**Kick-off: indoor toy quadcopter with four lit guard rings**

Our customer is a toy brand that sells through supermarket chains. It re-awards the order each season after flying samples side by side, and its returns are mostly broken blades, short flights and crash damage. We need a ready-to-fly indoor quadcopter for children, with coloured light in a ring round each rotor. Volume is 200,000 a year.

**Size and flight**
- It shares the existing box (290 x 190 x 60 mm inside) with its hand controller, so it may take 190 x 190 x 50 mm.
- Mass: 80 g at most.
- At least 7 minutes of hover with the lights on.
- Flips on command: full-throttle lift of at least 1.4 times its weight on a full battery. It must still climb at the end of the flight.
- It holds its height by itself and shies from obstacles on all four sides.
- Radio reach: 40 m.

**Use**
- One press on top starts it, and another stops everything.
- In level flight against a wall, no blade may touch the wall.
- A caught rotor must shut the craft down.
- It must survive a 1.5 m fall onto a hard floor.
- A parent changes a propeller with a small screwdriver, and must not be able to fit one in the wrong place.

**Battery**
- The USB charging lead is fixed: one 3.7 V lithium polymer cell, two-pin plug, 2.0 mm pitch. Charging is done outside the craft.
- The battery opens only with a tool, and the fastener stays with the cover.
- EN 71-1 and EN 62115 apply.

**Production**
- Our final assembly line presses, screws and plugs; it doesn't solder.
- The craft sells under two names. Only a print on the outside may differ, and we choose it at the end of the line.

Processes and suppliers are open.

## Design

## What 7 minutes and a flip ask of each rotor

My mass estimate is 66 g. I do the lift sums at 69 g, where the total of the pieces may end. Each rotor then carries 17 g in hover. I estimate 10,600 rpm and 1.35 mN m for that, with a three-blade propeller of 69 mm.

Lift grows with speed squared, so 13,500 rpm gives 69 x (13,500 / 10,600)² = 112 g. The worst electrical case is a blocked rotor. The worst mechanical case is the fall: 0.069 x 9.81 x 1.5 = 1.0 J into whatever lands first: a ring, a foot or, upside down, the canopy or a propeller.

## Four rings in a 190 mm square

The rotors stand at the corners of a square, 85.6 mm apart. The rings are 85.4 mm outside, so the craft is 171 mm square. Rotors placed front, rear, left and right would take the same room, turned by 45 degrees, but a ring would then stand in front of every side sensor. The diagonal layout leaves four gaps between rings, through which sensors can look forward, back and sideways.

Each ring reaches 8.2 mm beyond the blade tips, so a wall meets the ring first. The blade tips run just above the level of the ring's crown, in free air. The ring therefore guards against walls, not against a finger from above. A child reaches between turning rotors for the stop button, so the controller must stop them by itself at every landing, and start them only 2 s after the press, to give the hand time to leave. Both are control software, which is still to be written. A finger grille over each rotor, at perhaps 1.5 g, would cut the hover time from 7.5 minutes to 7.5 x (69 / 75)^1.5 = 6.6. The finger hazard therefore stays open: either the bare blades are proved to EN 71-1, or the craft needs grilles and a larger cell.

## Rings that glow and weigh little

A ring is 5.7 mm wide and 9.7 mm high. Four solid ones would weigh about 50 mm² x 250 mm x 4 x 0.0009 g/mm³ = 45 g. So the main frame is one white PP moulding with 0.8 mm walls, open from below. Rings, spokes, webs and deck are all channels. Light passes through the thin wall, and PP bends in a crash and springs back.

A flexible strip with six lamps springs out against slotted guides in each ring. A lower frame, also PP and 0.7 mm thick, is let into the channels from below. It closes the rings, the deck and the inward spokes, and its ribs stand 0.1 mm under the strips. Eight screws hold it, and the belly's four pass through it too.

## Why the motors are geared

A 7 x 16 mm coreless motor gives about 0.58 mN m per ampere. Driving the propeller directly, it would need 1.35 / 0.58 + 0.11 = 2.4 A in hover. Switched on for about 85% of the time, four of them would draw about 8 A from the cell and empty 500 mAh in under 4 minutes.

With 11 teeth driving 34, and 88% passed on, each motor draws about 0.95 A while it is switched on. The price is a second shaft, two bushes and gear noise.

Module 0.3 puts the motor 6.75 mm inboard of its rotor. At stall, 4 A gives 6.1 mN m at the rotor, or 6.1 / 5.1 = 1.2 N on the wheel's teeth. With a tooth factor of 0.3 that is 1.2 / (1.5 x 0.3 x 0.3) = 9 MPa, which is low for acetal. The pinion is PA6, so the two plastics in mesh differ. A rotor caught at speed must also stop the armature; that shock on both gears has yet to be worked out.

## A rotor that carries its torque past the shaft

The wheel and the spigot that turns the propeller are one acetal moulding, so drive torque never enters the shaft. The 1.47 mm stainless shaft only guides the rotor and carries its lift, 0.27 N at full throttle. Its head bears on the lower of two bronze bushes, whose centres are 5.9 mm apart.

The propeller is PP and is held by one screw on the axis. The spigot's flats take the torque. Clockwise rotors have two flats and anticlockwise ones three, so a propeller of the wrong hand can't go on.

The blades are 0.75 to 1.0 mm thick. Their leading edges are rounded over a fifth of the chord, and I count on that for about a tenth of the lift.

## The motor cup is also the landing leg

One PP cup per corner holds the motor, both bushes and the foot. One mould core forms the motor bore and the upper bush's seat, right under the gears, so the gear centres don't depend on assembly. Four crush ribs grip the can, and two ribs of the main frame keep it from rising more than 0.25 mm. Slots in the tube let heat out and the leads up.

## Battery, door and the way in

The cell is a 3.7 V, 500 mAh pouch of 32 x 20 x 9 mm. It lies in an ABS belly housing under the deck, with the mated plug stowed across the bay behind it. Drawn out, the pigtail brings the socket 8 mm clear of the bay, so two hands can part it from the plug.

The door hooks over four lugs and closes with one M1.6 screw. The screw backs out 3 mm to a nylon washer and stays in the door. Its thread runs in a brass insert, because the door is opened for every charge.

## Sensing with one board

The flight board is a 33 mm square of FR4 with its corners cut, turned 45 degrees to fit between the rings. The barometer sits under open-cell foam, and vents in door and lower frame let it breathe.

Four infrared emitters look out through the webs in black sleeves. A receiver on every side would take four parts and their leads. I use one, beside the belly, with its lens 1.5 mm below the door so that it sees past it. It stands on the right, so the left side is the weakest.

A quarter-wave wire antenna lies under the canopy. The button is a tongue of the canopy that presses a switch on the board.

## Leads and fault current

Motor leads run from under the can up the slot, through a duct and along the inward spoke to a 5 A plug. Lights and side sensors share a four-pin plug at each corner. Everything soldered comes finished on the board, the strips and the leads.

Full throttle draws 6.4 A from the cell, and four blocked rotors draw 15 A. The battery plug bears 15 A in bursts. The controller cuts all four motors when one draws over 2.5 A for 20 ms.

## Moulds for 200,000 a year

All the structural plastic pieces are injection moulded, with draft on the deep walls. Only the cup needs a slide, for its outward slot. The door's hooks stand over windows, so their undersides need none. The shafts are headed from wire, knurled at the gear and ground where they run.

## Assembly and service

1. The main frame lies on its back and takes strips, foam, sensors and board.
2. The four finished drives are screwed on and plugged in.
3. The lower frame, belly, battery and door close it.
4. The craft is turned over. The canopy with the brand's print snaps on, and the propellers follow.

A propeller costs its owner one screw. A worn motor means taking off the propeller, the belly and the lower frame first.

## Check against the brief

- **Size:** met, 171 x 171 x 43 mm of 190 x 190 x 50.
- **Mass:** met on estimate, 66 to 69 g of 80.
- **Hover time:** 0.5 Ah / 3.6 A is 8.3 minutes, or 7.5 with a tenth left in the cell. That is 7% over the limit on estimated currents, so it isn't shown; current and usable charge down to the landing at 3.5 V must be measured.
- **Lift:** 112 / 69 = 1.6 on a full cell, and about 1.5 with warm windings. Against 1.4 that is too close for estimates to settle; to be tested warm on a thrust stand.
- **Climb at the end:** about 85 g of lift at 3.5 V, or 1.2 times the weight, and about 1.1 with warm windings; to be tested. Flips need a fresh cell, and the 9.4 mm motor tube has no room for a larger motor.
- **Height hold and 40 m reach:** to be tested.
- **Obstacles:** to be tested, the left side first.
- **Start and stop:** one button does both; met. That the rotors start only 2 s after the press, and stop by themselves at every landing, is to be tested.
- **Wall contact:** met in level flight, by 8.2 mm.
- **Caught rotor:** provided for; to be tested.
- **1.5 m fall:** to be tested, also upside down, where a propeller can land first.
- **Propeller change:** met, one screw and keyed hands.
- **Charging lead:** pins and pitch match, but the craft's BT2.0 plug doesn't mate with every such lead. The buyer must name the lead's connector and polarity.
- **Battery access:** met, with a captive screw.
- **EN 71-1 and EN 62115:** to be tested, above all the blades, which are open from above.
- **No soldering on the line:** met; the door's insert comes melted into the belly.
- **Two names:** met, since the canopy goes on near the end.
- **Volume:** moulding and heading suit it; cavities and press hours, above all for 800,000 motor cups a year, are still to be planned.

The pods are open over the gears. That saves a cover but lets in carpet hair. Before release each pod needs a cover round the hub, which isn't drawn yet.

design.py (build123d, millimetres) builds the pieces and their assembly, and ends with product, the parts list, where each made piece names the folder of its shop programs. Its other words: bodies: what moves as one, the first standing still; joins: how the copies of a body hold; joints: a tree, each at 0 in the pose drawn; flexible: thin and springy; couples: gears, screws, belts and cables; followers: pushed along until they touch; cables: drawn only; order: each copy with the way it comes from, and how far; show: about six seconds of the product at work; limbs: a latch, tab or flap that bends as part of its piece; yearly: how many are made in a year; spec: the ratings, loads, sizes and flows of such a product; drives: what moves each axis; balances: it walks, flies, swims or balances. Part 1 of 2:

FILE: design.py
"""Toy quadcopter with four lit guard rings. +X is forward, the feet stand on z = 0."""
import functools
import math

from build123d import *


# ---- Layout. A pod's own X points outward along its diagonal, from the rotor axis.
ROTOR = 42.8  # rotor axes from the centre, in x and in y
DIAGONAL = ROTOR * math.sqrt(2)
CORNERS = (45, -45, -135, 135)  # front left, front right, rear right, rear left
SPINS = (-1, 1, -1, 1)  # 1 is anticlockwise from above
BLADE_ANGLES = (47, 20, 4, 44)
WEBS = (90, 0, -90, 180)  # the web on the anticlockwise side of each ring
WALL, ABS_WALL = 0.8, 0.9
DRAFT = 1
LEAN = math.tan(math.radians(DRAFT))
PLAY = 0.15  # between mouldings
LEAD_IN = 0.3

# ---- Main frame. A bevelled section is (half width, z of the bevel, half width on top, z on top).
Z_SEAM, Z_DECK, Z_CROWN = 26.3, 35, 36
RING_R, RING_HALF = 39.85, 2.85
RING = (RING_HALF, 33.6, 1, Z_CROWN)
SPOKE_HALF = 2.85
SPOKE = (SPOKE_HALF, 30.9, 1.55, 32.2)
OUTER_SPOKES = (60, -60)
POD_R, POD_NOSE_R, Z_POD = 7.2, 4.75, 34
POD = (POD_R, 32.4, 6.3, Z_POD)
POD_MOUTH_R = 5.6
KEEPER_ANGLES, KEEPER_GAP = (125, -125), 0.25
WEB_END, WEB_EDGE = 57.6, 0.8
PLINTH_R, PLINTH_TIP_R = 42.3, 2.5  # flanks about the rotor axes, and round tips
DIMPLE_D, DIMPLE_DEPTH = 1.8, 0.2
BRIDGE_W, BRIDGE_END_W, BRIDGE_WAIST = 5, 9, 8  # carries the board
BOARD_PAD = (1.2, 2.4)

# ---- Tapping screws 1.4, and where they go
SCREW_D, SCREW_L, LONG_SCREW_L, HEAD_D, HEAD_H = 1.4, 4, 5, 2.7, 1.15
PILOT_D, CLEAR_D, BOSS_D, PILOT_DEPTH = 1.1, 1.6, 3, 4
CUP_SCREW_R, RING_SCREW_R = 9.3, 36  # along the outer spokes
NOSE_SCREW = (-16.3, 0.5)  # in the inward spoke, off its middle so that the leads pass
BELLY_SCREW_R, BOARD_SCREW_Y = 27, 13.5
LID_T, LID_PLAY, LID_RIB_W, LID_RIB_H, LID_RIB_GAP = 0.7, 0.28, 0.7, 1.6, 24  # the lower frame
Z_LID = Z_SEAM + LID_T

# ---- Canopy. A level is (z, radius of the flanks about the rotor axes, reach of the tips).
Z_TOP = 43
CANOPY = ((Z_CROWN, 43.7, 22.6), (38.6, 43.85, 22.45), (Z_TOP, 47.1, 16.8))
CANOPY_R, CANOPY_TIP = CANOPY[0][1:]
BUTTON_X, BUTTON_R, BUTTON_NECK, BUTTON_ROOT, BUTTON_SLIT, BUTTON_DISH = -8.8, 3.6, 4.2, -14.1, 0.5, 0.2
SWITCH_X, STEM_D = -7.5, 1.8
HOOKS = ((0, 5.6), (180, 4))  # (heading, width): the wider front hook lets the canopy go on one way only
BARB, Z_CATCH, BARB_H, CATCH_PLAY = 0.65, 29.6, 1.8, 0.2

MODULE, PINION_TEETH, GEAR_TEETH, SHIFT, BACKLASH = 0.3, 11, 34, 0.35, 0.09
CENTRES = MODULE * (PINION_TEETH + GEAR_TEETH) / 2
RATIO = GEAR_TEETH / PINION_TEETH
Z_GEAR, GEAR_FACE, GEAR_WEB, GEAR_RIM_R, GEAR_HUB_D = 30.3, 1.5, 0.9, 3.8, 3.4
Z_PINION, PINION_FACE = 29.9, 2.4
SPIGOT_D, SPIGOT_FLAT, Z_SPIGOT = 3.3, 1.35, 38  # flats drive the propeller, so its screw carries no torque
FLATS = {-1: 2, 1: 3}  # by the spin: a propeller goes only on a rotor of its own hand
PRESS, PINION_PRESS, BUSH_PRESS, CRUSH = 0.05, 0.03, 0.1, 0.2  # interference on the diameter; rotor shaft and motor shaft are knurled as well
KNURL_RISE, KNURL_RIDGES = 0.06, 12  # on the diameter

# ---- Motor 716, rotor shaft and bushes
MOTOR_D, MOTOR_L, MOTOR_SHAFT_D, Z_MOTOR = 7, 16, 1, 29.3
Z_MOTOR_TIP = Z_PINION + PINION_FACE  # the flat ram that presses the pinion on stops on the shaft's end
BUSH_BORE, BUSH_D, BUSH_L = 1.5, 3, 2
Z_TOWER_FOOT, Z_TOWER_TOP, TOWER_D, TOWER_BORE = 21.8, 29.7, 4.8, 2.2
SHAFT_D, SHAFT_HEAD_D, SHAFT_HEAD_H, Z_SHAFT_TOP, END_PLAY = 1.47, 2.6, 0.6, 33.5, 0.25
GEAR_SEAT_D = 1.3  # 1.36 over its knurl, so it passes through the bushes untouched
GEAR_FLOOR = 0.8  # the gear is pressed on until this floor meets the shaft's end, and its step the shoulder
Z_GEAR_HUB = Z_TOWER_TOP + END_PLAY
Z_SHOULDER = Z_GEAR_HUB + 0.7

# ---- Motor cup
Z_TRAY, TRAY_EDGE, LIP_H = 23.8, 0.5, 1.2
Z_TUBE, Z_FOOT, FOOT_R, FOOT_EDGE, TUBE_TAPER = 7.5, 4.8, 3, 0.8, 0.25
CRUSH_RIB_W, SEAT_PLAY, SEAT_TAPER = 0.6, 0.08, 0.13
SLOT_W, Z_SLOT, Z_SLOT_TOP = 1.7, 10, 20.5
DUCT_W, DUCT_END, Z_DUCT = 3.4, 14.4, 18.5
CUP_EAR_W = 3.8  # three ears, as high as the lip, lie in the spokes' channels

# ---- Propeller. A station is (radius, z of the leading edge, chord in plan, drop to the trailing edge, thickness).
PROP_R, BLADES, HUB_D, Z_HUB_FOOT, Z_HUB_TOP, HUB_RECESS_D = 34.5, 3, 5, 32, 40.4, 3.1
LEAD_Y, CORNER_X, TIP_R = 2.1, 9, 2.4
STATIONS = ((0, 39.5, 11.8, 5.6, 1), (CORNER_X, 39.2, 10.2, 4.2, 0.9), (22, 38.6, 7.9, 2.6, 0.8), (35, 38.1, 5.5, 1.2, 0.75))
CAMBER = 0.13  # of the drop
NOSE = 0.2  # the leading edge is half an ellipse, this share of the chord long
NOSE_ROOM = 0.1  # the plan passes ahead of the nose, and leaves it round
ROOT_NECK = ((4.2, -3.7), (1, -1.8))  # the trailing edge on its way into the hub
Z_PROP_SCREW = Z_SPIGOT + WALL

# ---- Side sensors and light strips
SLEEVE_D, SLEEVE_L, Z_SENSOR = 5, 6, 31.6
SLEEVE_EARS, EARS_FROM_MOUTH = (6.6, 3.6), 1
DIODE_D, DIODE_FLANGE_D, DIODE_FLANGE_H, DIODE_L, DIODE_LEG_L, LEG_W, LEG_PITCH = 3, 3.8, 1, 5.2, 4, 0.5, 2.54  # T-1
STRIP_W, STRIP_T, Z_STRIP, STRIP_GAP, LAMPS = 4, 0.45, 28.7, 24, 6
STRIP_R = 38.9  # a strip's outer face, which springs out against its guides
GUIDE_ANGLES = (-160, -97, -36, 36, 97, 160)  # each beside a lamp
GUIDE_T, GUIDE_DEPTH, GUIDE_LEAD, Z_GUIDE = 0.7, 1.9, 1.2, 29.9

# ---- Belly, door and battery
BELLY_L, BELLY_W, BELLY_R, Z_DOOR_SEAM, Z_BELLY = 44, 26.4, 7, 15.7, 13.5
BELLY_WALL, EAR_W, CELL_RIB, CELL_PLAY = 1, 4.2, 1.2, 0.4
EYE_Y, EYE_D, CHANNEL_W, CHANNEL_R, Z_CHANNEL = 20.5, 5, 7.6, 1.2, 17  # channels for the T-1 3/4 parts that look down
Z_RECEIVER = 12  # its lens stands below the door, and so has a line of sight to all four sides
Z_EMITTER = 16
BULGE, BULGE_D = (-13.5, -12.3), 3.6
DOOR_SCREW, DOOR_BOSS_D = (-10, 16.2), 5.4  # in an ear beside the left wall
DOOR_SCREW_D, DOOR_PITCH, DOOR_HEAD_D, DOOR_HEAD_H, DOOR_NECK_D, DOOR_NECK_L, DOOR_THREAD_L = 1.6, 0.35, 3.2, 1.3, 1.1, 4.3, 2.7  # captive screw M1.6 x 7
RETAINER_BORE, RETAINER_D, RETAINER_T = 1.2, 3, 0.4  # on the neck; the screw backs out by 3 to it, and its tip is then inside the door
INSERT_D, INSERT_L, INSERT_HOLE_D = 2.6, 3, 2.3  # heat-set, as the door is opened for every charge
LUG_XS, LUG_L, LUG_W, DOOR_SLIDE = (-6, 10), 2, 1.4, 1.8
CELL_L, CELL_W, CELL_H, CELL_X = 32, 20, 9, 3  # pouch 902030 with its protection board
Z_CELL = Z_SEAM - CELL_H
CELL_STOP_Y = 8.4  # the rear ribs end here, clear of the leads' way in and out
PAD = (14, 12, 4)  # squeezed to 2.8
VENT_L, VENT_W, VENT_PITCH = 9, 1.4, 3.6

# ---- Flight board and its plugs
BOARD_W, BOARD_X, BOARD_Y, BOARD_T, Z_BOARD = 33, 20.5, 22, 0.8, 30.8
Z_BOARD_TOP = Z_BOARD + BOARD_T
SH_PITCH, SH_DEPTH, SH_H, SH_PLUG_L, SH_ENGAGE = 1, 4.25, 2.9, 5, 3.2  # JST SH
EZ_PITCH, EZ_W, EZ_DEPTH, EZ_H, EZ_MATED_H, EZ_WALL = 1.8, 5.2, 5, 1.8, 2, 0.5  # top-entry motor connector for 5 A
PORT_MOUTH, MOTOR_PORT, LIGHT_PORT = BOARD_W / 2 - 0.6, -3.4, 3.45
BT_PITCH, BT_W, BT_DEPTH, BT_SOCKET_L, BT_GRIP_L, BT_ENGAGE = 2, 6, 4, 7, 5, 4.8  # BT2.0 battery connector, its housing
BT_X, Z_BT, BT_TURN_Y = -17.4, 16.5, 10  # the mated pair lies across the bay behind the cell, and its leads turn up at each end
PIGTAIL = ((BT_X + BT_PITCH / 2, -3), (BT_X - BT_PITCH / 2, 0))  # where the socket's plus and minus leads are soldered through the board
PIGTAIL_WINDOW_Y, PIGTAIL_WINDOW, BOARD_POST_D, BOARD_POST_PITCH = -1, (5.2, 7.4), 1.6, 9.6
SWITCH_H, SWITCH_TRAVEL, STEM_GAP = 2.5, 0.15, 0.2
BARO_Y, FOAM, FOAM_R = -7.5, (5, 5, 3), 1
FOAM_POCKET, FOAM_POCKET_H = 4.7, 1.2
ANTENNA = (18, 2)
EYE_PITCH, LEG_HOLE_PLAY = 1.27, 0.2
EYE_LEG_D = {2: 0.7, 3: 0.55}

UP = (Align.CENTER, Align.CENTER, Align.MIN)
DOWN = (Align.CENTER, Align.CENTER, Align.MAX)


def level(z):
    return Plane.XY.offset(z)


def pod_place(corner):
    return Rot(0, 0, corner) * Pos(DIAGONAL, 0, 0)


def spoke_points(radius):
    """Points on the two outer spokes of a pod."""
    return [(radius * math.cos(math.radians(a)), radius * math.sin(math.radians(a))) for a in OUTER_SPOKES]


def bevelled(section, inset):
    """Foot, bevel and top corner (half width, z) of a bevelled section, moved inward by inset."""
    half, z_bevel, half_top, z_top = section
    half_bevel = half - (z_bevel - Z_SEAM) * LEAN
    slope = (half_bevel - half_top) / (z_top - z_bevel)
    shift = inset * math.hypot(1, slope)
    rise = (inset - shift) / (slope - LEAN)
    return [(half - inset, Z_SEAM), (half_bevel - inset - rise * LEAN, z_bevel + rise), (half_top - shift + inset * slope, z_top - inset)]


def bar_outline(section, inset, middle=0):
    side = bevelled(section, inset)
    return [(middle + half, z) for half, z in side] + [(middle - half, z) for half, z in reversed(side)]


def pear(radius, z):
    """Outline of a pod: round about the rotor axis, with a smaller nose about the motor."""
    nose = radius - POD_R + POD_NOSE_R
    sin = (radius - nose) / CENTRES
    cos = math.sqrt(1 - sin * sin)
    with BuildSketch(level(z)) as outline:
        with BuildLine():
            big = ThreePointArc((-radius * sin, -radius * cos), (radius, 0), (-radius * sin, radius * cos))
            small = ThreePointArc((-CENTRES - nose * sin, nose * cos), (-CENTRES - nose, 0), (-CENTRES - nose * sin, -nose * cos))
            Line(big @ 1, small @ 0)
            Line(small @ 1, big @ 0)
        make_face()
    return outline.sketch


def star(flank_r, tip, z):
    """The room between four circles about the rotor axes, cut square at its tips."""
    with BuildSketch(level(z)) as outline:
        Rectangle(2 * tip, 2 * tip)
        with GridLocations(2 * ROTOR, 2 * ROTOR, 2, 2):
            Circle(flank_r, mode=Mode.SUBTRACT)
    return outline.sketch


def plinth_outline(inset, z):
    """The star under the canopy, with round tips."""
    flank_r, tip_r = PLINTH_R + inset, PLINTH_TIP_R - inset
    centre = Vector(ROTOR - math.sqrt((flank_r + tip_r) ** 2 - ROTOR ** 2), 0)
    touch = centre + (Vector(ROTOR, ROTOR) - centre).normalized() * tip_r
    waist = (DIAGONAL - flank_r) / math.sqrt(2)
    with BuildSketch(level(z)) as outline:
        with BuildLine():
            for web in WEBS:
                turned = lambda x, y: Vector(x, y).rotate(Axis.Z, web)
                ThreePointArc(turned(touch.X, -touch.Y), turned(centre.X + tip_r, 0), turned(touch.X, touch.Y))
                ThreePointArc(turned(touch.X, touch.Y), turned(waist, waist), turned(touch.Y, touch.X))
        make_face()
    return outline.sketch


def turned_body(profile):
    """A body of revolution about Z from (radius, z) corners."""
    with BuildPart(mode=Mode.PRIVATE) as body:
        with BuildSketch(Plane.XZ):
            Polygon(*profile, align=None)
        revolve(axis=Axis.Z)
    return body.part


def post(d, z_root, z_tip):
    """A round boss that narrows by the draft from its root to d at its tip."""
    return turned_body([(0, z_root), (d / 2 + abs(z_tip - z_root) * LEAN, z_root), (d / 2, z_tip), (0, z_tip)])


def pilot(z_mouth, depth=PILOT_DEPTH):
    """Pilot hole of a tapping screw with its lead-in; a positive depth goes up."""
    r, lead = PILOT_D / 2, math.copysign(LEAD_IN / 2, depth)
    return turned_body([(0, z_mouth), (r + abs(lead), z_mouth), (r, z_mouth + lead), (r, z_mouth + depth), (0, z_mouth + depth)])


# ---------------------------------------------------------------- frame
@functools.cache
def guard_body(inset):
    """One ring with its three spokes and its pod head, as a full body."""
    with BuildPart(mode=Mode.PRIVATE) as guard:
        with BuildSketch(Plane.XZ):
            Polygon(*bar_outline(RING, inset, RING_R), align=None)
        revolve(axis=Axis.Z)
        for angle in (180, *OUTER_SPOKES):
            with BuildSketch(Plane.YZ.rotated((0, 0, angle))):
                Polygon(*bar_outline(SPOKE, inset), align=None)
            extrude(amount=RING_R)
        loft([pear(radius, z) for radius, z in bevelled(POD, inset)], ruled=True)
    return guard.part


@functools.cache
def frame_body(inset):
    """Four guards and the deck between them, as a full body."""
    with BuildPart(mode=Mode.PRIVATE) as body:
        with BuildSketch(level(Z_SEAM)):
            Rectangle(2 * (WEB_END - inset), 2 * (WEB_END - inset))
        extrude(amount=Z_DECK - inset - Z_SEAM, taper=DRAFT)
        if inset < WEB_EDGE:
            fillet(body.edges().group_by(Axis.Z)[-1], WEB_EDGE - inset)
        with GridLocations(2 * ROTOR, 2 * ROTOR, 2, 2):
            Cylinder(RING_R, Z_TOP, align=UP, mode=Mode.SUBTRACT)
        with Locations(*[pod_place(corner) for corner in CORNERS]):
            add(guard_body(inset))
    return body.part


def sensor_notch(x0, x1):
    """A notch from below for the sensor sleeve."""
    r = SLEEVE_D / 2
    flare = r + (Z_SENSOR - Z_SEAM) * LEAN
    with BuildPart(mode=Mode.PRIVATE) as notch:
        with BuildSketch(Plane.YZ.offset(x0)):
            with BuildLine():
                Polyline((-r, Z_SENSOR), (-flare, Z_SEAM), (flare, Z_SEAM), (r, Z_SENSOR))
                ThreePointArc((r, Z_SENSOR), (0, Z_SENSOR + r), (-r, Z_SENSOR))
            make_face()
        extrude(amount=x1 - x0)
    return notch.part


X_EARS = WEB_END - EARS_FROM_MOUTH - ABS_WALL  # rear face of a sleeve's ears
X_CATCH = CANOPY_TIP + PLAY
Z_CEILING = Z_DECK - WALL
Z_CUP_EAR = Z_SEAM + LIP_H
Y_NOSE_BLOCK = NOSE_SCREW[1] - HEAD_D / 2
CUP_SCREWS = [*spoke_points(CUP_SCREW_R), NOSE_SCREW]
NOSE_EAR_END = CUP_EAR_W / 2 - NOSE_SCREW[0]


def make_main_frame():
    with BuildPart() as frame:
        add(frame_body(0))
        loft([plinth_outline(0, Z_DECK), plinth_outline(Z_CROWN - Z_DECK, Z_CROWN)], ruled=True)
        add(frame_body(WALL), mode=Mode.SUBTRACT)
        # windows under the canopy, to each side of the bridge
        with BuildSketch(level(Z_CEILING)):
            add(star(CANOPY_R + ABS_WALL + PLAY, CANOPY_TIP - ABS_WALL - PLAY, 0))
            for angle, width in HOOKS:
                Rectangle(X_CATCH, width + 2 * PLAY, rotation=angle, align=(Align.MIN, Align.CENTER))
            Rectangle(BRIDGE_W, 2 * CANOPY_TIP, mode=Mode.SUBTRACT)
            with GridLocations(0, BRIDGE_WAIST + CANOPY_TIP, 1, 2):
                Rectangle(BRIDGE_END_W, CANOPY_TIP, mode=Mode.SUBTRACT)
        extrude(amount=Z_CROWN - Z_CEILING, mode=Mode.SUBTRACT)
        # catch walls for the canopy's hooks
        with BuildSketch(level(Z_CEILING)):
            for angle, width in HOOKS:
                with PolarLocations(X_CATCH + 0.5, 1, angle):
                    Rectangle(1, width + 2)
        extrude(amount=Z_CATCH - Z_CEILING, taper=DRAFT)
        # a pocket under the bridge grips the barometer's foam, and ends short of the board so that air passes
        with BuildSketch(level(Z_CEILING)):
            with Locations((0, BARO_Y)):
                RectangleRounded(FOAM_POCKET + 2 * WALL, FOAM_POCKET + 2 * WALL, FOAM_R + WALL)
                RectangleRounded(FOAM_POCKET, FOAM_POCKET, FOAM_R, mode=Mode.SUBTRACT)
        extrude(amount=-FOAM_POCKET_H, taper=2 * DRAFT)
        # guides in the rings take the light strips and hold them while the frame is open
        with Locations(*[pod_place(corner) * Rot(0, 0, angle) for corner in CORNERS for angle in GUIDE_ANGLES]):
            add(strip_guide())
        # a rib behind each sensor sleeve's ears
        with BuildSketch(level(Z_CEILING)):
            with PolarLocations(X_EARS - PLAY - 0.5, 4):
                Rectangle(1, SLEEVE_EARS[0] + 1)
        extrude(amount=Z_SENSOR - SLEEVE_D / 2 - Z_CEILING, taper=DRAFT)
        with PolarLocations(0, 4):
            add(sensor_notch(X_EARS - 2, WEB_END), mode=Mode.SUBTRACT)
        # bosses for the belly and the board
        with PolarLocations(BELLY_SCREW_R, 4):
            add(post(BOSS_D, Z_CEILING, Z_LID))
            add(pilot(Z_LID, PILOT_DEPTH + 1), mode=Mode.SUBTRACT)
        with GridLocations(0, 2 * BOARD_SCREW_Y, 1, 2):
            add(post(BOSS_D, Z_CEILING, Z_BOARD_TOP))
            add(pilot(Z_BOARD_TOP, Z_CROWN - Z_BOARD_TOP), mode=Mode.SUBTRACT)
        # four pads on the board's edges keep it from tipping under the button and the plugs
        with BuildSketch(level(Z_CEILING)):
            with PolarLocations(BOARD_W / 2, 4, CORNERS[0]):
                Rectangle(*BOARD_PAD)
        extrude(amount=Z_BOARD_TOP - Z_CEILING, taper=DRAFT)
        # screw blocks in the spokes, for the cups and the lower frame
        spokes = [pod_place(corner) * Rot(0, 0, angle) for corner in CORNERS for angle in OUTER_SPOKES]
        for radius, z in ((CUP_SCREW_R, Z_CUP_EAR), (RING_SCREW_R, Z_LID)):
            with Locations(*[spoke * Pos(radius, 0, 0) for spoke in spokes]):
                add(spoke_block(z, -SPOKE_HALF))
                add(pilot(z), mode=Mode.SUBTRACT)
        with Locations(*[pod_place(corner) * Pos(NOSE_SCREW[0], 0) for corner in CORNERS]):
            add(spoke_block(Z_CUP_EAR, Y_NOSE_BLOCK))
            with Locations((0, NOSE_SCREW[1])):
                add(pilot(Z_CUP_EAR), mode=Mode.SUBTRACT)
        # two ribs in each pod keep the motor down in its seat
        with BuildSketch(level(Z_POD - WALL)):
            with Locations(*[pod_place(corner) * Pos(-CENTRES, 0) * Rot(0, 0, angle) for corner in CORNERS for angle in KEEPER_ANGLES]):
                with Locations((POD_MOUTH_R - POD_R + POD_NOSE_R + 0.5, 0)):
                    Rectangle(1, 1)
        extrude(amount=Z_MOTOR + KEEPER_GAP - Z_POD + WALL, taper=DRAFT / 2)
        # the open top of each pod, and the dimple on each crown
        mouth = extrude(pear(POD_MOUTH_R, Z_POD), amount=-2 * WALL, mode=Mode.PRIVATE)
        with Locations(*[pod_place(corner) for corner in CORNERS]):
            add(mouth, mode=Mode.SUBTRACT)
            with Locations((-RING_R, 0, Z_CROWN)):
                Cone(DIMPLE_D / 2 - DIMPLE_DEPTH, DIMPLE_D / 2, DIMPLE_DEPTH, align=DOWN, mode=Mode.SUBTRACT)
    return frame.part


def spoke_block(z, y):
    """Fills a spoke's channel from z upward and from y to its left wall, over a boss's length."""
    with BuildPart(mode=Mode.PRIVATE) as block:
        with BuildSketch(Plane.YZ):
            Polygon(*bar_outline(SPOKE, WALL / 2), align=None)
        extrude(amount=BOSS_D, both=True)
        with BuildSketch(level(z)):
            with Locations((0, y)):
                Rectangle(BOSS_D, 4 * SPOKE_HALF, align=(Align.CENTER, Align.MIN))
        extrude(amount=Z_CROWN - z, taper=-DRAFT, mode=Mode.INTERSECT)
    return block.part


def strip_guide():
    """A fin that hangs across a ring's channel, with a slot for the strip beside the inner wall: a wide mouth, and an end to stop on."""
    z_stop, face = Z_STRIP + STRIP_W, STRIP_R + (STRIP_W - GUIDE_LEAD) * LEAN / 2
    with BuildPart(mode=Mode.PRIVATE) as guide:
        with BuildSketch(Plane.XZ):
            Polygon(*bar_outline(RING, WALL / 2, RING_R), align=None)
            Polygon((0, Z_GUIDE), (face + GUIDE_LEAD, Z_GUIDE), (face, Z_GUIDE + GUIDE_LEAD), (STRIP_R, z_stop), (0, z_stop), align=None, mode=Mode.SUBTRACT)
        extrude(amount=GUIDE_T, both=True)
        with BuildSketch(level(Z_GUIDE)):
            Rectangle(2 * (STRIP_R + GUIDE_DEPTH), GUIDE_T)
        extrude(amount=Z_CROWN - Z_GUIDE, taper=-DRAFT * 0.6, mode=Mode.INTERSECT)
    return guide.part


def make_lower_frame():
    """Closes the rings, the deck and the inward spokes from below"""
    inset = WALL + LID_PLAY
    strip_w = 2 * (SPOKE_HALF - inset)
    pods = [pod_place(corner) for corner in CORNERS]
    with BuildPart() as lid:
        with BuildSketch(level(Z_SEAM)):
            add(star(RING_R, WEB_END - inset, 0))
            with Locations(*pods):
                add(lid_ring(inset, strip_w))
            with PolarLocations(WEB_END - 1, 4):
                Rectangle(2 - PLAY, SLEEVE_D - PLAY)
            # screw holes, windows for the downward sensors and the battery's pigtail, and a vent
            with Locations(*[pod * Pos(point) for pod in pods for point in spoke_points(RING_SCREW_R)]):
                Circle(CLEAR_D / 2, mode=Mode.SUBTRACT)
            with PolarLocations(BELLY_SCREW_R, 4):
                Circle(CLEAR_D / 2, mode=Mode.SUBTRACT)
            with GridLocations(0, 2 * EYE_Y, 1, 2):
                Circle(EYE_D / 2 + LEAD_IN, mode=Mode.SUBTRACT)
            with Locations((BT_X, PIGTAIL_WINDOW_Y)):
                RectangleRounded(*PIGTAIL_WINDOW, 1, mode=Mode.SUBTRACT)
            with Locations((0, (CELL_W + VENT_W + 1) / 2)):
                SlotOverall(VENT_L, VENT_W, mode=Mode.SUBTRACT)
        extrude(amount=LID_T)
        # ribs that carry the light strips, and that stiffen the inward spokes
        with BuildSketch(level(Z_LID)):
            with Locations(*pods):
                add(lid_ribs(inset, strip_w))
        extrude(amount=LID_RIB_H)
        # two posts under the board take a pull on the pigtail
        with Locations((BT_X, PIGTAIL_WINDOW_Y)), GridLocations(0, BOARD_POST_PITCH, 1, 2):
            add(post(BOARD_POST_D, Z_LID, Z_BOARD))
        # two saddles keep each sensor sleeve in its notch, and a third stands behind its diode
        with PolarLocations(0, 4):
            add(saddle(WEB_END - PLAY / 2 - WALL, SLEEVE_D))
            add(saddle(WEB_END - SLEEVE_L + LEAD_IN, SLEEVE_D))
            add(saddle(WEB_END - SLEEVE_L - DIODE_FLANGE_H - PLAY - WALL, DIODE_D - 1))
    return lid.part


def lid_ring(inset, strip_w):
    with BuildSketch(mode=Mode.PRIVATE) as ring:
        Circle(RING_R + RING_HALF - inset)
        Circle(RING_R - RING_HALF + inset, mode=Mode.SUBTRACT)
        with Locations((-NOSE_EAR_END - LID_PLAY, 0)):
            Rectangle(RING_R - NOSE_EAR_END, strip_w, align=(Align.MAX, Align.CENTER))
        with Locations(*[Rot(0, 0, angle) * Pos(RING_SCREW_R + 0.5, 0) for angle in OUTER_SPOKES]):
            RectangleRounded(6, strip_w, 1)
    return ring.sketch


def lid_ribs(inset, strip_w):
    with BuildSketch(mode=Mode.PRIVATE) as ribs:
        Circle(STRIP_R + (LID_RIB_W - STRIP_T) / 2)
        Circle(STRIP_R - (LID_RIB_W + STRIP_T) / 2, mode=Mode.SUBTRACT)
        with Locations((-RING_R, 0)):
            Rectangle(LID_RIB_GAP, LID_RIB_GAP, mode=Mode.SUBTRACT)
        with Locations((-NOSE_EAR_END - 1, 0)), GridLocations(0, strip_w - LID_RIB_W, 1, 2):
            Rectangle(RING_R - NOSE_EAR_END - 8, LID_RIB_W, align=(Align.MAX, Align.CENTER))
    return ribs.sketch


def saddle(x, d):
    with BuildPart(mode=Mode.PRIVATE) as tab:
        with BuildSketch(level(Z_LID)):
            with Locations((x + WALL / 2, 0)):
                Rectangle(WALL, SLEEVE_D - PLAY)
        extrude(amount=Z_SENSOR - d / 3 - Z_LID, taper=DRAFT / 2)
        with Locations((x, 0, Z_SENSOR)):
            Cylinder(d / 2, 4 * WALL, rotation=(0, 90, 0), mode=Mode.SUBTRACT)
    return tab.part


# ---------------------------------------------------------------- canopy
def canopy_body(inset):
    """Skirt, eight facets and a flat top, as a full body."""
    tips = offset_levels([(tip, z) for z, _, tip in CANOPY], inset)
    flanks = offset_levels([(-r, z) for z, r, _ in CANOPY], inset)
    with BuildPart(mode=Mode.PRIVATE) as body:
        for tip, z in tips:
            with BuildSketch(level(z)):
                Rectangle(2 * tip, 2 * tip)
        loft(ruled=True)
        with GridLocations(2 * ROTOR, 2 * ROTOR, 2, 2):
            add(turned_body([(0, Z_CROWN), *[(-r, z) for r, z in flanks], (0, Z_TOP - inset)]), mode=Mode.SUBTRACT)
    return body.part


def offset_levels(corners, inset):
    """Three corners (reach, z) of a skirt and its facet, moved inward by inset."""
    (a, za), (b, zb), (c, zc) = corners
    skirt, facet = (a - b) / (zb - za), (b - c) / (zc - zb)
    shift = inset * math.hypot(1, facet)
    rise = (inset - shift) / (facet - skirt)
    return [(a - inset, za), (b - inset - rise * skirt, zb + rise), (c - shift + inset * facet, zc - inset)]


def button_outline(grow):
    with BuildSketch(mode=Mode.PRIVATE) as tongue:
        with Locations((BUTTON_X, 0)):
            Circle(BUTTON_R + grow)
            Rectangle(BUTTON_X - BUTTON_ROOT, BUTTON_NECK + 2 * grow, align=(Align.MAX, Align.CENTER))
        fillet(tongue.vertices().group_by(Axis.X)[1], 1.5 - grow)
    return tongue.sketch


Z_STEM = Z_BOARD_TOP + SWITCH_H + STEM_GAP
Z_BARB = Z_CATCH - CATCH_PLAY


def make_canopy():
    with BuildPart() as canopy:
        add(canopy_body(0))
        add(canopy_body(ABS_WALL), mode=Mode.SUBTRACT)
        # the button: a tongue cut free by a slit, with a rounded face
        with BuildSketch(level(Z_TOP)):
            add(button_outline(BUTTON_SLIT))
            add(button_outline(0), mode=Mode.SUBTRACT)
        extrude(amount=-ABS_WALL, mode=Mode.SUBTRACT)
        with Locations((BUTTON_X, 0)):
            rim = BUTTON_R + BUTTON_SLIT / 2
            add(turned_body([(BUTTON_R / 2, Z_TOP), (rim, Z_TOP - BUTTON_DISH), (rim, Z_TOP)]), mode=Mode.SUBTRACT)
        # its stem reaches down to the switch
        with Locations((SWITCH_X, 0)):
            add(post(STEM_D, Z_TOP - ABS_WALL, Z_STEM))
        # snap hooks at the front and rear tips
        for angle, width in HOOKS:
            add(canopy_hook(width), rotation=(0, 0, angle))
    return canopy.part


def canopy_hook(width):
    out = CANOPY_TIP + (Z_CROWN - Z_BARB) * 1.5 * LEAN
    inside, z_tip = CANOPY_TIP - ABS_WALL, Z_BARB - BARB_H
    with BuildPart(mode=Mode.PRIVATE) as hook:
        with BuildSketch(Plane.XZ):
            Polygon((inside, Z_CROWN), (inside + (Z_CROWN - z_tip) * LEAN, z_tip), (out - 0.1, z_tip), (out + BARB, Z_BARB - LEAD_IN),
                    (out + BARB, Z_BARB), (out, Z_BARB), (CANOPY_TIP, Z_CROWN), align=None)
        extrude(amount=width, both=True)
        with BuildSketch(level(Z_CROWN)):
            Rectangle(4 * CANOPY_TIP, width)
        extrude(amount=z_tip - Z_CROWN, taper=DRAFT, mode=Mode.INTERSECT)
    return hook.part


# ---------------------------------------------------------------- belly
def tub(inset, z0, z1):
    """The belly's rounded box, widening upward."""
    with BuildPart(mode=Mode.PRIVATE) as box:
        for z in (z0, z1):
            grow = (z - Z_DOOR_SEAM) * LEAN - inset
            with BuildSketch(level(z)):
                RectangleRounded(BELLY_L + 2 * grow, BELLY_W + 2 * grow, BELLY_R + grow)
        loft(ruled=True)
    return box.part


def eye_channels(inset):
    """The two sensor channels as one bar across the belly, widening upward."""
    with BuildPart(mode=Mode.PRIVATE) as bar:
        for z in (Z_CHANNEL + inset, Z_SEAM):
            grow = (z - Z_CHANNEL) * LEAN - inset
            with BuildSketch(level(z)):
                RectangleRounded(CHANNEL_W + 2 * grow, 2 * EYE_Y + CHANNEL_W + 2 * grow, CHANNEL_R + grow)
        loft(ruled=True)
    return bar.part


BAY_HALF = BELLY_W / 2 - BELLY_WALL
Z_LUG = Z_DOOR_SEAM + BELLY_WALL
Z_DOOR_SCREW = Z_DOOR_SEAM - ABS_WALL
Z_INSERT = Z_DOOR_SCREW + DOOR_NECK_L


def screw_ear(z_root, z_tip):
    """A boss round the door screw, joined to the left wall over its whole width."""
    with BuildPart(mode=Mode.PRIVATE) as ear:
        with BuildSketch(level(z_root)):
            with Locations(DOOR_SCREW):
                Circle(DOOR_BOSS_D / 2)
                Rectangle(DOOR_BOSS_D, DOOR_SCREW[1] - BAY_HALF - BELLY_WALL / 3, align=(Align.CENTER, Align.MAX))
        extrude(amount=z_tip - z_root, taper=DRAFT)
    return ear.part


def make_belly_housing():
    with BuildPart() as belly:
        add(tub(0, Z_DOOR_SEAM, Z_SEAM))
        add(eye_channels(0))
        add(eye_channels(BELLY_WALL), mode=Mode.SUBTRACT)
        # four ears for the screws
        with BuildSketch(level(Z_SEAM)):
            SlotCenterToCenter(2 * BELLY_SCREW_R, EAR_W)
            SlotCenterToCenter(2 * BELLY_SCREW_R, EAR_W, rotation=90)
            Rectangle(CHANNEL_W, 2 * EYE_Y + CHANNEL_W - BELLY_WALL, mode=Mode.SUBTRACT)
            Rectangle(BELLY_L - BELLY_WALL, BELLY_W, mode=Mode.SUBTRACT)
            with PolarLocations(BELLY_SCREW_R, 4):
                Circle(CLEAR_D / 2, mode=Mode.SUBTRACT)
        extrude(amount=-BELLY_WALL)
        # a bulge of the right wall
        with Locations(BULGE):
            add(post(BULGE_D, Z_SEAM, Z_DOOR_SEAM))
        # the boss of the door's insert
        add(screw_ear(Z_SEAM, Z_INSERT))
        add(tub(BELLY_WALL, Z_DOOR_SEAM, Z_SEAM), mode=Mode.SUBTRACT)
        # ribs that place the battery
        cell_side, cell_front, cell_rear = CELL_W / 2 + CELL_PLAY, CELL_X + CELL_L / 2 + CELL_PLAY, CELL_X - CELL_L / 2 - CELL_PLAY
        wall_y, wall_x = BAY_HALF + BELLY_WALL / 2, BELLY_L / 2 - BELLY_WALL / 2
        with BuildSketch(level(Z_DOOR_SEAM)):
            with Locations((-2, 0), (14, 0)), GridLocations(0, cell_side + wall_y, 1, 2):
                Rectangle(CELL_RIB, wall_y - cell_side)
            with Locations(((cell_front + wall_x) / 2, 0)):
                Rectangle(wall_x - cell_front, CELL_RIB)
            with Locations((cell_rear - CELL_RIB / 2, 0)), GridLocations(0, CELL_STOP_Y + wall_y, 1, 2):
                Rectangle(CELL_RIB, wall_y - CELL_STOP_Y)
        extrude(amount=Z_CELL + CELL_H / 2 - Z_DOOR_SEAM, taper=DRAFT / 2)
        # lugs for the door's hooks
        with BuildSketch(level(Z_DOOR_SEAM)):
            with Locations(*[(x + LUG_L / 2, 0) for x in LUG_XS]), GridLocations(0, 2 * BAY_HALF - LUG_W + PLAY, 1, 2):
                Rectangle(LUG_L, LUG_W + PLAY)
        extrude(amount=BELLY_WALL)
        # the insert's hole, 0.3 under its knurl
        with Locations(DOOR_SCREW):
            r, lead = INSERT_HOLE_D / 2, LEAD_IN / 2
            add(turned_body([(0, Z_INSERT), (r + lead, Z_INSERT), (r, Z_INSERT + lead), (r - (Z_SEAM - Z_INSERT) * LEAN / 2, Z_SEAM), (0, Z_SEAM)]), mode=Mode.SUBTRACT)
        # windows of the downward sensors
        with Locations((0, 0, Z_CHANNEL)), GridLocations(0, 2 * EYE_Y, 1, 2):
            Cylinder(EYE_D / 2 + 0.1, BELLY_WALL, align=UP, mode=Mode.SUBTRACT)
    return belly.part


Z_DOOR_FLOOR = Z_BELLY + BELLY_WALL
Z_TOE = Z_LUG + CATCH_PLAY
HOOK_Y, DOOR_HOOK_W, TOE_L = BAY_HALF - PLAY - 0.7, 1.4, DOOR_SLIDE - LEAD_IN


def make_battery_door():
    with BuildPart() as door:
        add(tub(0, Z_BELLY, Z_DOOR_SEAM))
        fillet(door.edges().group_by(Axis.Z)[0], 0.6)
        # the screw's ear: a pocket for the head, a seat, and a sleeve that holds the retainer and takes the thread as it backs out
        add(screw_ear(Z_DOOR_SEAM, Z_BELLY))
        with Locations(DOOR_SCREW):
            add(post(DOOR_BOSS_D - LEAD_IN, Z_DOOR_SEAM, Z_INSERT))
            head_r, hole_r, seat_r = DOOR_HEAD_D / 2 + PLAY, DOOR_SCREW_D / 2 + PLAY, RETAINER_D / 2 + SEAT_PLAY
            add(turned_body([(0, Z_BELLY), (head_r, Z_BELLY), (head_r, Z_DOOR_SCREW), (hole_r, Z_DOOR_SCREW), (hole_r, Z_DOOR_SEAM), (seat_r, Z_DOOR_SEAM),
                             (seat_r + (Z_INSERT - Z_DOOR_SEAM) * LEAN / 2, Z_INSERT), (0, Z_INSERT)]), mode=Mode.SUBTRACT)
            # four crush ribs grip the retainer until the screw is through it
            rib_r, z_lead = CRUSH_RIB_W / 2, Z_DOOR_SEAM + 2 * RETAINER_T
            with PolarLocations((RETAINER_D - CRUSH) / 2 + rib_r, 4, 45):
                add(turned_body([(0, Z_DOOR_SEAM), (rib_r, Z_DOOR_SEAM), (rib_r, z_lead), (0, z_lead + 1)]))
        add(tub(BELLY_WALL, Z_DOOR_FLOOR, Z_DOOR_SEAM), mode=Mode.SUBTRACT)
        # vents for the battery and the barometer
        with BuildSketch(level(Z_BELLY)):
            with GridLocations(7 * VENT_PITCH, 0, 2, 1), GridLocations(VENT_PITCH, 0, 3, 1):
                SlotOverall(VENT_L, VENT_W, rotation=90)
        extrude(amount=BELLY_WALL, mode=Mode.SUBTRACT)
        # four hooks slide forward over the belly's lugs, each above a window
        with Locations(*[(x - PLAY, 0) for x in LUG_XS]), GridLocations(0, 2 * HOOK_Y, 1, 2):
            add(door_hook())
            with Locations((0, 0, Z_BELLY)):
                Box(TOE_L + LEAD_IN, DOOR_HOOK_W, BELLY_WALL, align=(Align.MIN, Align.CENTER, Align.MIN), mode=Mode.SUBTRACT)
    return door.part


def door_hook():
    z_top = Z_TOE + BELLY_WALL
    with BuildPart(mode=Mode.PRIVATE) as hook:
        with BuildSketch(Plane.XZ):
            Polygon((-1.3, Z_DOOR_FLOOR), (0, Z_DOOR_FLOOR), (0, Z_TOE), (TOE_L - LEAD_IN, Z_TOE), (TOE_L, Z_TOE + LEAD_IN), (TOE_L, z_top), (-1.1, z_top), align=None)
        extrude(amount=DOOR_HOOK_W / 2, both=True)
    return hook.part


# ---------------------------------------------------------------- drive
Z_MOTOR_SEAT = Z_MOTOR - MOTOR_L


def cup_tube(inset):
    """The motor tube with its rounded shoulder and its foot, as a full body about the motor's axis."""
    tube_r, foot_r = POD_NOSE_R - PLAY / 3 - inset, FOOT_R - inset
    with BuildPart(mode=Mode.PRIVATE) as tube:
        with BuildSketch(Plane.XZ) as profile:
            Polygon((0, inset), (foot_r - PLAY, inset), (foot_r, Z_FOOT + inset), (tube_r - TUBE_TAPER, Z_FOOT + inset), (tube_r, Z_SEAM), (0, Z_SEAM), align=None)
            fillet(profile.vertices().group_by(Axis.Y)[1].sort_by(Axis.X)[-1], 1.4)
            fillet(profile.vertices().group_by(Axis.Y)[0].sort_by(Axis.X)[-1], FOOT_EDGE - inset)
        revolve(axis=Axis.Z)
    return tube.part


def make_motor_cup():
    lip_r = POD_R - WALL - PLAY
    with BuildPart() as cup:
        # the tray that closes the pod head, with a lip that enters it
        loft([pear(POD_R, Z_SEAM), pear(POD_R - PLAY, Z_TRAY)], ruled=True)
        fillet(cup.edges().group_by(Axis.Z)[0], TRAY_EDGE)
        with BuildSketch(level(Z_SEAM)):
            add(pear(lip_r, 0))
            with Locations((-CENTRES / 2, 0)):
                Rectangle(2 * POD_R, 2 * POD_R, align=(Align.MAX, Align.CENTER), mode=Mode.SUBTRACT)
        extrude(amount=LIP_H, taper=4 * DRAFT)
        extrude(pear(lip_r - WALL, Z_TRAY + WALL), amount=Z_SEAM + LIP_H - Z_TRAY - WALL, mode=Mode.SUBTRACT)
        # a screw ear in each spoke; the inward one stands on the duct and is forked for the leads
        with BuildSketch(level(Z_SEAM)):
            with Locations(*[Rot(0, 0, angle) * Pos(CUP_SCREW_R, 0) for angle in OUTER_SPOKES]):
                Circle(CUP_EAR_W / 2)
                Rectangle(CUP_SCREW_R - lip_r + WALL / 2, CUP_EAR_W, align=(Align.MAX, Align.CENTER))
            with Locations((-NOSE_EAR_END, 0)):
                RectangleRounded(NOSE_EAR_END - CENTRES - POD_NOSE_R, CUP_EAR_W, 0.5, align=(Align.MIN, Align.CENTER))
            with Locations((ABS_WALL - DUCT_END, 0)):
                RectangleRounded(POD_NOSE_R, DUCT_W - 2 * ABS_WALL + 0.1, 0.5, align=(Align.MIN, Align.CENTER), mode=Mode.SUBTRACT)
            with Locations(*CUP_SCREWS):
                Circle(CLEAR_D / 2, mode=Mode.SUBTRACT)
        extrude(amount=LIP_H, taper=DRAFT)
        # motor tube, wire duct and bearing tower
        with Locations((-CENTRES, 0)):
            add(cup_tube(0))
        add(duct(0))
        add(post(TOWER_D, Z_TRAY + WALL / 2, Z_TOWER_TOP))
        add(post(TOWER_D, Z_TRAY + WALL / 2, Z_TOWER_FOOT))
        # the seat of a 7 mm motor can, and the room for its leads below
        with Locations((-CENTRES, 0)):
            add(motor_room(), mode=Mode.SUBTRACT)
        add(duct(ABS_WALL), mode=Mode.SUBTRACT)
        add(lead_slot(), mode=Mode.SUBTRACT)
        add(cooling_slot(POD_NOSE_R), mode=Mode.SUBTRACT)
        # seats of two bushes 1.5 x 3 x 2
        bush_r, bore_r, lead = (BUSH_D - BUSH_PRESS) / 2, TOWER_BORE / 2, LEAD_IN / 2
        low, high = Z_TOWER_FOOT, Z_TOWER_TOP
        add(turned_body([(0, low), (bush_r + lead, low), (bush_r, low + LEAD_IN), (bush_r, low + BUSH_L), (bore_r, low + BUSH_L), (bore_r + 0.05, high - BUSH_L),
                         (bush_r, high - BUSH_L), (bush_r, high - LEAD_IN), (bush_r + lead, high), (0, high)]), mode=Mode.SUBTRACT)
    return cup.part


def motor_room():
    """A drafted bore with a shoulder, less four straight crush ribs that grip the can."""
    grip_r, foot_r = (MOTOR_D - CRUSH) / 2, FOOT_R - WALL
    seat_r, room_r = MOTOR_D / 2 + SEAT_PLAY, MOTOR_D / 2 - 0.45
    with BuildPart(mode=Mode.PRIVATE) as room:
        add(turned_body([(0, WALL), (foot_r - PLAY, WALL), (foot_r, Z_FOOT + WALL), (room_r - PLAY, Z_TUBE), (room_r, Z_MOTOR_SEAT), (seat_r, Z_MOTOR_SEAT),
                         (seat_r + SEAT_TAPER, Z_SEAM), (0, Z_SEAM)]))
        with BuildSketch(Plane.XZ.rotated((0, 0, 45))):
            Polygon((grip_r, Z_MOTOR_SEAT), (POD_NOSE_R, Z_MOTOR_SEAT), (POD_NOSE_R, Z_SEAM), (seat_r + 2 * SEAT_TAPER, Z_SEAM), (grip_r, Z_SEAM - 1), align=None)
        rib = revolve(axis=Axis.Z, revolution_arc=math.degrees(CRUSH_RIB_W / grip_r), mode=Mode.PRIVATE)
        with PolarLocations(0, 4):
            add(rib, mode=Mode.SUBTRACT)
    return room.part


def duct(inset):
    """The wire duct under the inward spoke, as a full body."""
    width, root = DUCT_W - 2 * inset, CENTRES + MOTOR_D / 2 - 1
    with BuildPart(mode=Mode.PRIVATE) as body:
        with BuildSketch(level(Z_SEAM)) as plan:
            with Locations((-root, 0)):
                Rectangle(DUCT_END - inset - root, width, align=(Align.MAX, Align.CENTER))
            fillet(plan.vertices().group_by(Axis.X)[0], width / 3)
        extrude(amount=Z_DUCT + inset - Z_SEAM, taper=DRAFT / 2)
    return body.part

def lead_slot():
    """The inward slot of the tube, in which the motor's leads rise to the duct."""
    with BuildPart(mode=Mode.PRIVATE) as slot:
        with BuildSketch(Plane.YZ.offset(-CENTRES)):
            Polygon((-SLOT_W / 2 + 0.1, Z_SLOT), (SLOT_W / 2 - 0.1, Z_SLOT), (SLOT_W / 2 + 0.05, Z_SEAM), (-SLOT_W / 2 - 0.05, Z_SEAM), align=None)
        extrude(amount=-POD_NOSE_R)
    return slot.part


def cooling_slot(reach):
    """The outward slot of the tube, out to reach from the motor's axis."""
    with BuildPart(mode=Mode.PRIVATE) as slot:
        with BuildSketch(Plane.YZ.offset(-CENTRES)):
            with Locations((0, (Z_SLOT_TOP + Z_SLOT) / 2)):
                SlotOverall(Z_SLOT_TOP - Z_SLOT, SLOT_W - 0.2, rotation=90)
        extrude(amount=reach)
    return slot.part


def gear_outline(teeth, shift, thinner):
    """Involute teeth of 20 degrees; a tooth stands on +X."""
    pressure = math.radians(20)
    pitch_r = MODULE * teeth / 2
    base_r, tip_r, root_r = pitch_r * math.cos(pressure), pitch_r + MODULE * (1 + shift), pitch_r - MODULE * (1.25 - shift)
    involute = lambda angle: math.tan(angle) - angle
    half_pitch = (MODULE * (math.pi / 2 + 2 * shift * math.tan(pressure)) - thinner) / 2 / pitch_r
    half = lambda r: half_pitch + involute(pressure) - involute(math.acos(min(1, base_r / r)))
    start = max(base_r, root_r)
    radii = [start + (tip_r - start) * k / 4 for k in range(5)]
    polar = lambda r, angle: (r * math.cos(angle), r * math.sin(angle))
    step = 2 * math.pi / teeth
    with BuildSketch(mode=Mode.PRIVATE) as outline:
        with BuildLine():
            for k in range(teeth):
                for side in (-1, 1):
                    Spline(*[polar(r, k * step + side * half(r)) for r in radii])
                    if root_r < base_r:
                        Line(polar(root_r, k * step + side * half(start)), polar(start, k * step + side * half(start)))
                ThreePointArc(*[polar(tip_r, k * step + side * half(tip_r)) for side in (-1, 0, 1)])
                ThreePointArc(polar(root_r, k * step + half(start)), polar(root_r, (k + 0.5) * step), polar(root_r, (k + 1) * step - half(start)))
        make_face()
    return outline.sketch


def make_pinion():
    bore_r, top = (MOTOR_SHAFT_D - PINION_PRESS) / 2, Z_PINION + PINION_FACE
    with BuildPart() as pinion:
        with BuildSketch(level(Z_PINION)):
            add(gear_outline(PINION_TEETH, SHIFT, 0))
        extrude(amount=PINION_FACE)
        add(turned_body([(0, Z_PINION), (bore_r + 0.1, Z_PINION), (bore_r, Z_PINION + LEAD_IN), (bore_r, top), (0, top)]), mode=Mode.SUBTRACT)
    return pinion.part


def drive_spigot(spin, play, z0, z1):
    """The flatted spigot that turns the propeller, as a full body."""
    with BuildPart(mode=Mode.PRIVATE) as spigot:
        with BuildSketch(level(z0)):
            Circle(SPIGOT_D / 2 + play)
            with PolarLocations(SPIGOT_FLAT + play, FLATS[spin]):
                Rectangle(SPIGOT_D, SPIGOT_D, align=(Align.MIN, Align.CENTER), mode=Mode.SUBTRACT)
        extrude(amount=z1 - z0, taper=DRAFT / 2)
    return spigot.part


def output_gear(spin):
    bore_r, mouth_r, face = (GEAR_SEAT_D - PRESS) / 2, SHAFT_D / 2 + 0.02, Z_GEAR + GEAR_FACE
    with BuildPart() as gear:
        with BuildSketch(level(Z_GEAR)):
            add(gear_outline(GEAR_TEETH, -SHIFT, BACKLASH))
        extrude(amount=GEAR_FACE)
        # cored from below to a web, round a hub that rests on the upper bush at standstill
        with Locations((0, 0, Z_GEAR)):
            Cone(GEAR_RIM_R, GEAR_RIM_R - LEAD_IN, GEAR_FACE - GEAR_WEB, align=UP, mode=Mode.SUBTRACT)
        add(turned_body([(0, Z_GEAR_HUB), (BUSH_D / 2 - 0.1, Z_GEAR_HUB), (GEAR_HUB_D / 2, face - GEAR_WEB), (0, face - GEAR_WEB)]))
        add(drive_spigot(spin, 0, face, Z_SPIGOT))
        chamfer(gear.edges().group_by(Axis.Z)[-1], LEAD_IN / 2)
        # the shaft's stepped seat from below, the screw's pilot from above, and a floor between them
        add(turned_body([(0, Z_GEAR_HUB), (mouth_r + 0.1, Z_GEAR_HUB), (mouth_r, Z_GEAR_HUB + LEAD_IN), (mouth_r, Z_SHOULDER), (bore_r, Z_SHOULDER),
                         (bore_r, Z_SHAFT_TOP), (0, Z_SHAFT_TOP)]), mode=Mode.SUBTRACT)
        add(pilot(Z_SPIGOT, Z_SHAFT_TOP + GEAR_FLOOR - Z_SPIGOT), mode=Mode.SUBTRACT)
    return gear.part


def make_output_gear():
    return output_gear(-1)


def make_output_gear_ccw():
    return output_gear(1)


def shaft_profile():
    """Headed pin: the head bears the lift against the lower bush, and the gear sits on the stepped end"""
    r, seat_r, head_r, foot = SHAFT_D / 2, GEAR_SEAT_D / 2, SHAFT_HEAD_D / 2, Z_TOWER_FOOT - SHAFT_HEAD_H
    return [(0, foot), (head_r - 0.2, foot), (head_r, foot + 0.2), (head_r, Z_TOWER_FOOT), (r, Z_TOWER_FOOT), (r, Z_SHOULDER),
            (seat_r, Z_SHOULDER), (seat_r, Z_SHAFT_TOP - LEAD_IN), (seat_r - 0.1, Z_SHAFT_TOP), (0, Z_SHAFT_TOP)]


def make_rotor_shaft():
    with BuildPart() as shaft:
        with BuildSketch(Plane.XZ):
            Polygon(*shaft_profile(), align=None)
        revolve(axis=Axis.Z)
    return shaft.part


def blade_point(station, spin, s, depth):
    """A point (y, z) of a blade, at the share s of its chord; depth is 0 on its back and 1 on its face."""
    _, z_lead, chord, drop, thickness = station
    return spin * (LEAD_Y - s * chord), z_lead - drop * (s - 4 * CAMBER * s * (1 - s)) - depth * thickness


def camber_line(station, spin, depth, start=-0.15):
    """Three points across a blade, from start to a little past its trailing edge."""
    return [blade_point(station, spin, s, depth) for s in (start, 0.5, 1.1)]


def nose_line(station, spin):
    """Points round the leading edge, from a blade's back to its face."""
    angles = [math.radians(a) for a in range(0, 181, 30)]
    return [blade_point(station, spin, NOSE * (1 - math.sin(a)), (1 - math.cos(a)) / 2) for a in angles]


def blade_plan(spin):
    trailing = lambda station: LEAD_Y - station[2]
    with BuildSketch(mode=Mode.PRIVATE) as plan:
        with BuildLine():
            Polyline(*[(x, spin * y) for x, y in (ROOT_NECK[1], (0, LEAD_Y + NOSE_ROOM), (PROP_R, LEAD_Y + NOSE_ROOM), (PROP_R, trailing(STATIONS[-1])), (CORNER_X, trailing(STATIONS[1])))])
            ThreePointArc(*[(x, spin * y) for x, y in ((CORNER_X, trailing(STATIONS[1])), *ROOT_NECK)])
        make_face()
        fillet(plan.vertices().group_by(Axis.X)[-1], TIP_R)
        fillet(plan.vertices().sort_by(Axis.Y)[0 if spin > 0 else -1], 0.6)
    return plan.sketch


def blade(spin):
    """A twisted, cambered sheet with a round nose, trimmed to the blade's plan."""
    with BuildPart(mode=Mode.PRIVATE) as sheet:
        for station in STATIONS:
            back, face = camber_line(station, spin, 0, NOSE), camber_line(station, spin, 1, NOSE)
            with BuildSketch(Plane.YZ.offset(station[0])):
                with BuildLine():
                    upper, lower = ThreePointArc(*back), ThreePointArc(*face)
                    Line(back[-1], face[-1])
                    Spline(*nose_line(station, spin), tangents=(-(upper % 0), lower % 0))
                make_face()
        loft()
        extrude(blade_plan(spin), amount=Z_TOP, dir=(0, 0, 1), mode=Mode.INTERSECT)
    return sheet.part


def propeller(spin):
    with BuildPart() as prop:
        with Locations((0, 0, Z_HUB_FOOT)):
            Cylinder(HUB_D / 2, Z_HUB_TOP - Z_HUB_FOOT, align=UP)
        fillet(prop.edges().group_by(Axis.Z)[-1], LEAD_IN)
        with PolarLocations(0, BLADES):
            add(blade(spin))
        # socket for the gear's spigot
        add(drive_spigot(spin, 0.03, Z_GEAR + GEAR_FACE, Z_SPIGOT), mode=Mode.SUBTRACT)
        with Locations((0, 0, Z_HUB_TOP)):
            CounterBoreHole(CLEAR_D / 2, HUB_RECESS_D / 2, Z_HUB_TOP - Z_PROP_SCREW, Z_HUB_TOP - Z_SPIGOT)
    return prop.part


def make_propeller_cw():
    return propeller(-1)


def make_propeller_ccw():
    return propeller(1)


# ---------------------------------------------------------------- sensors and board
def make_sensor_sleeve():
    """Shades a 3 mm infrared diode; its mouth is at z = 0."""
    bore_r = (DIODE_D - PRESS) / 2
    with BuildPart() as sleeve:
        Cylinder(SLEEVE_D / 2, SLEEVE_L, align=DOWN)
        chamfer(sleeve.edges().group_by(Axis.Z)[-1], 0.2)
        with Locations((0, 0, -EARS_FROM_MOUTH)):
            Box(*SLEEVE_EARS, ABS_WALL, align=DOWN)
        add(turned_body([(0, -SLEEVE_L), (bore_r + 0.1, -SLEEVE_L), (bore_r, LEAD_IN - SLEEVE_L), (bore_r, -SLEEVE_L / 2), (bore_r + 0.15, 0), (0, 0)]), mode=Mode.SUBTRACT)
    return sleeve.part


def board_corners():
    """A square that stands on its corner between the rings, with the corners cut off."""
    reach = BOARD_W / math.sqrt(2)
    half = [(BOARD_X, BOARD_X - reach), (BOARD_X, reach - BOARD_X), (reach - BOARD_Y, BOARD_Y), (BOARD_Y - reach, BOARD_Y)]
    return half + [(-x, -y) for x, y in half]


def eye_legs(count):
    return [EYE_PITCH * (2 * k / (count - 1) - 1) for k in range(count)]


def make_flight_board():
    """The bare board"""
    with BuildPart() as board:
        with BuildSketch():
            Polygon(*board_corners(), align=None)
            with GridLocations(0, 2 * BOARD_SCREW_Y, 1, 2):
                Circle(CLEAR_D / 2, mode=Mode.SUBTRACT)
            for legs, y in ((2, EYE_Y), (3, -EYE_Y)):
                with Locations(*[(x, y) for x in eye_legs(legs)]):
                    Circle((EYE_LEG_D[legs] + LEG_HOLE_PLAY) / 2, mode=Mode.SUBTRACT)
        extrude(amount=BOARD_T)
    return board.part


def foam_block(length, width, height):
    with BuildPart() as block:
        with BuildSketch():
            RectangleRounded(length, width, FOAM_R)
        extrude(amount=height)
    return block.part


def make_barometer_foam():
    """Keeps draughts and light off the barometer. It has open cells and no adhesive, so the vent breathes through it"""
    return foam_block(*FOAM)


def make_battery_pad():
    """Sticks on the door and presses the battery up"""
    return foam_block(*PAD)


# ---------------------------------------------------------------- bought parts
def make_motor_can():
    with BuildPart() as can:
        with Locations((0, 0, Z_MOTOR)):
            Cylinder(MOTOR_D / 2, MOTOR_L, align=DOWN)
            fillet(can.edges().group_by(Axis.Z)[-1], 0.1)
            chamfer(can.edges().group_by(Axis.Z)[0], 0.1)
            Cylinder(1.2, 0.4, align=UP)
        with Locations((0, 0, Z_MOTOR_SEAT + 2)):
            Cylinder(MOTOR_SHAFT_D / 2 + 0.02, MOTOR_L, align=UP, mode=Mode.SUBTRACT)
    return can.part


def make_motor_rotor():
    with BuildPart() as rotor:
        with Locations((0, 0, Z_MOTOR_TIP)):
            Cylinder(MOTOR_SHAFT_D / 2, Z_MOTOR_TIP - Z_MOTOR_SEAT - 2, align=DOWN)
        chamfer(rotor.edges().group_by(Axis.Z)[-1], 0.1)
        # a straight knurl under the pinion
        with BuildSketch(level(Z_PINION + 2 * LEAD_IN)):
            with PolarLocations((MOTOR_SHAFT_D - KNURL_RISE) / 2, KNURL_RIDGES):
                RegularPolygon(KNURL_RISE, 4)
        extrude(amount=PINION_FACE - 3 * LEAD_IN)
    return rotor.part


def make_bush():
    with BuildPart() as bush:
        Cylinder(BUSH_D / 2, BUSH_L, align=UP)
        chamfer(bush.edges().filter_by(GeomType.CIRCLE), 0.1)
        Hole(BUSH_BORE / 2)
    return bush.part


def make_screw(length, d=SCREW_D, head_d=HEAD_D, head_h=HEAD_H, tip_d=0.3, point=0.8 * SCREW_D):
    """Pan-head screw with a cross recess, by default a tapping screw; the head bears on z = 0."""
    r, head_r = d / 2, head_d / 2
    with BuildPart() as screw:
        with BuildSketch(Plane.XZ) as profile:
            Polygon((0, -length), (tip_d / 2, -length), (r, point - length), (r, 0), (head_r, 0), (head_r, head_h), (0, head_h), align=None)
            fillet(profile.vertices().group_by(Axis.Y)[-1].sort_by(Axis.X)[-1], 0.55)
        revolve(axis=Axis.Z)
        for plane in (Plane.XZ, Plane.YZ):
            with BuildSketch(plane):
                Polygon((-0.8, head_h), (-0.25, 0.3), (0.25, 0.3), (0.8, head_h), align=None)
            extrude(amount=0.18, both=True, mode=Mode.SUBTRACT)
    return screw.part


def make_door_screw():
    """Captive screw: its shank is necked between head and thread."""
    with BuildPart() as screw:
        add(make_screw(DOOR_NECK_L + DOOR_THREAD_L, DOOR_SCREW_D, DOOR_HEAD_D, DOOR_HEAD_H, tip_d=1.2, point=0.2))
        with BuildSketch():
            Circle(DOOR_SCREW_D)
            Circle(DOOR_NECK_D / 2, mode=Mode.SUBTRACT)
        extrude(amount=-DOOR_NECK_L, mode=Mode.SUBTRACT)
    return screw.part


def make_screw_retainer():
    with BuildPart() as washer:
        Cylinder(RETAINER_D / 2, RETAINER_T, align=UP)
        Hole(RETAINER_BORE / 2)
    return washer.part


def make_door_insert():
    """Brass insert M1.6: a plain nose finds the hole, and two bands of knurl melt into it."""
    band, rise = INSERT_L / 3, (INSERT_D - INSERT_HOLE_D) / 2
    with BuildPart() as insert:
        Cylinder((INSERT_HOLE_D - PRESS) / 2, INSERT_L, align=DOWN)
        with BuildSketch(level(0), level(-band - LEAD_IN)):
            with PolarLocations(INSERT_HOLE_D / 2, 2 * KNURL_RIDGES):
                RegularPolygon(rise, 3)
        extrude(amount=-band)
        Hole(DOOR_SCREW_D / 2)
    return insert.part


def make_light_strip():
    with BuildPart() as strip:
        with BuildSketch(Plane.XZ.rotated((0, 0, STRIP_GAP / 2 - 180))):
            with Locations((STRIP_R, Z_STRIP)):
                Rectangle(STRIP_T, STRIP_W, align=(Align.MAX, Align.MIN))
        revolve(axis=Axis.Z, revolution_arc=360 - STRIP_GAP)
        with Locations((0, 0, Z_STRIP + STRIP_W / 2 + 0.5)), PolarLocations(STRIP_R + 0.2, LAMPS, 180 / LAMPS):
            Box(0.7, 2, 1.25)
    return strip.part
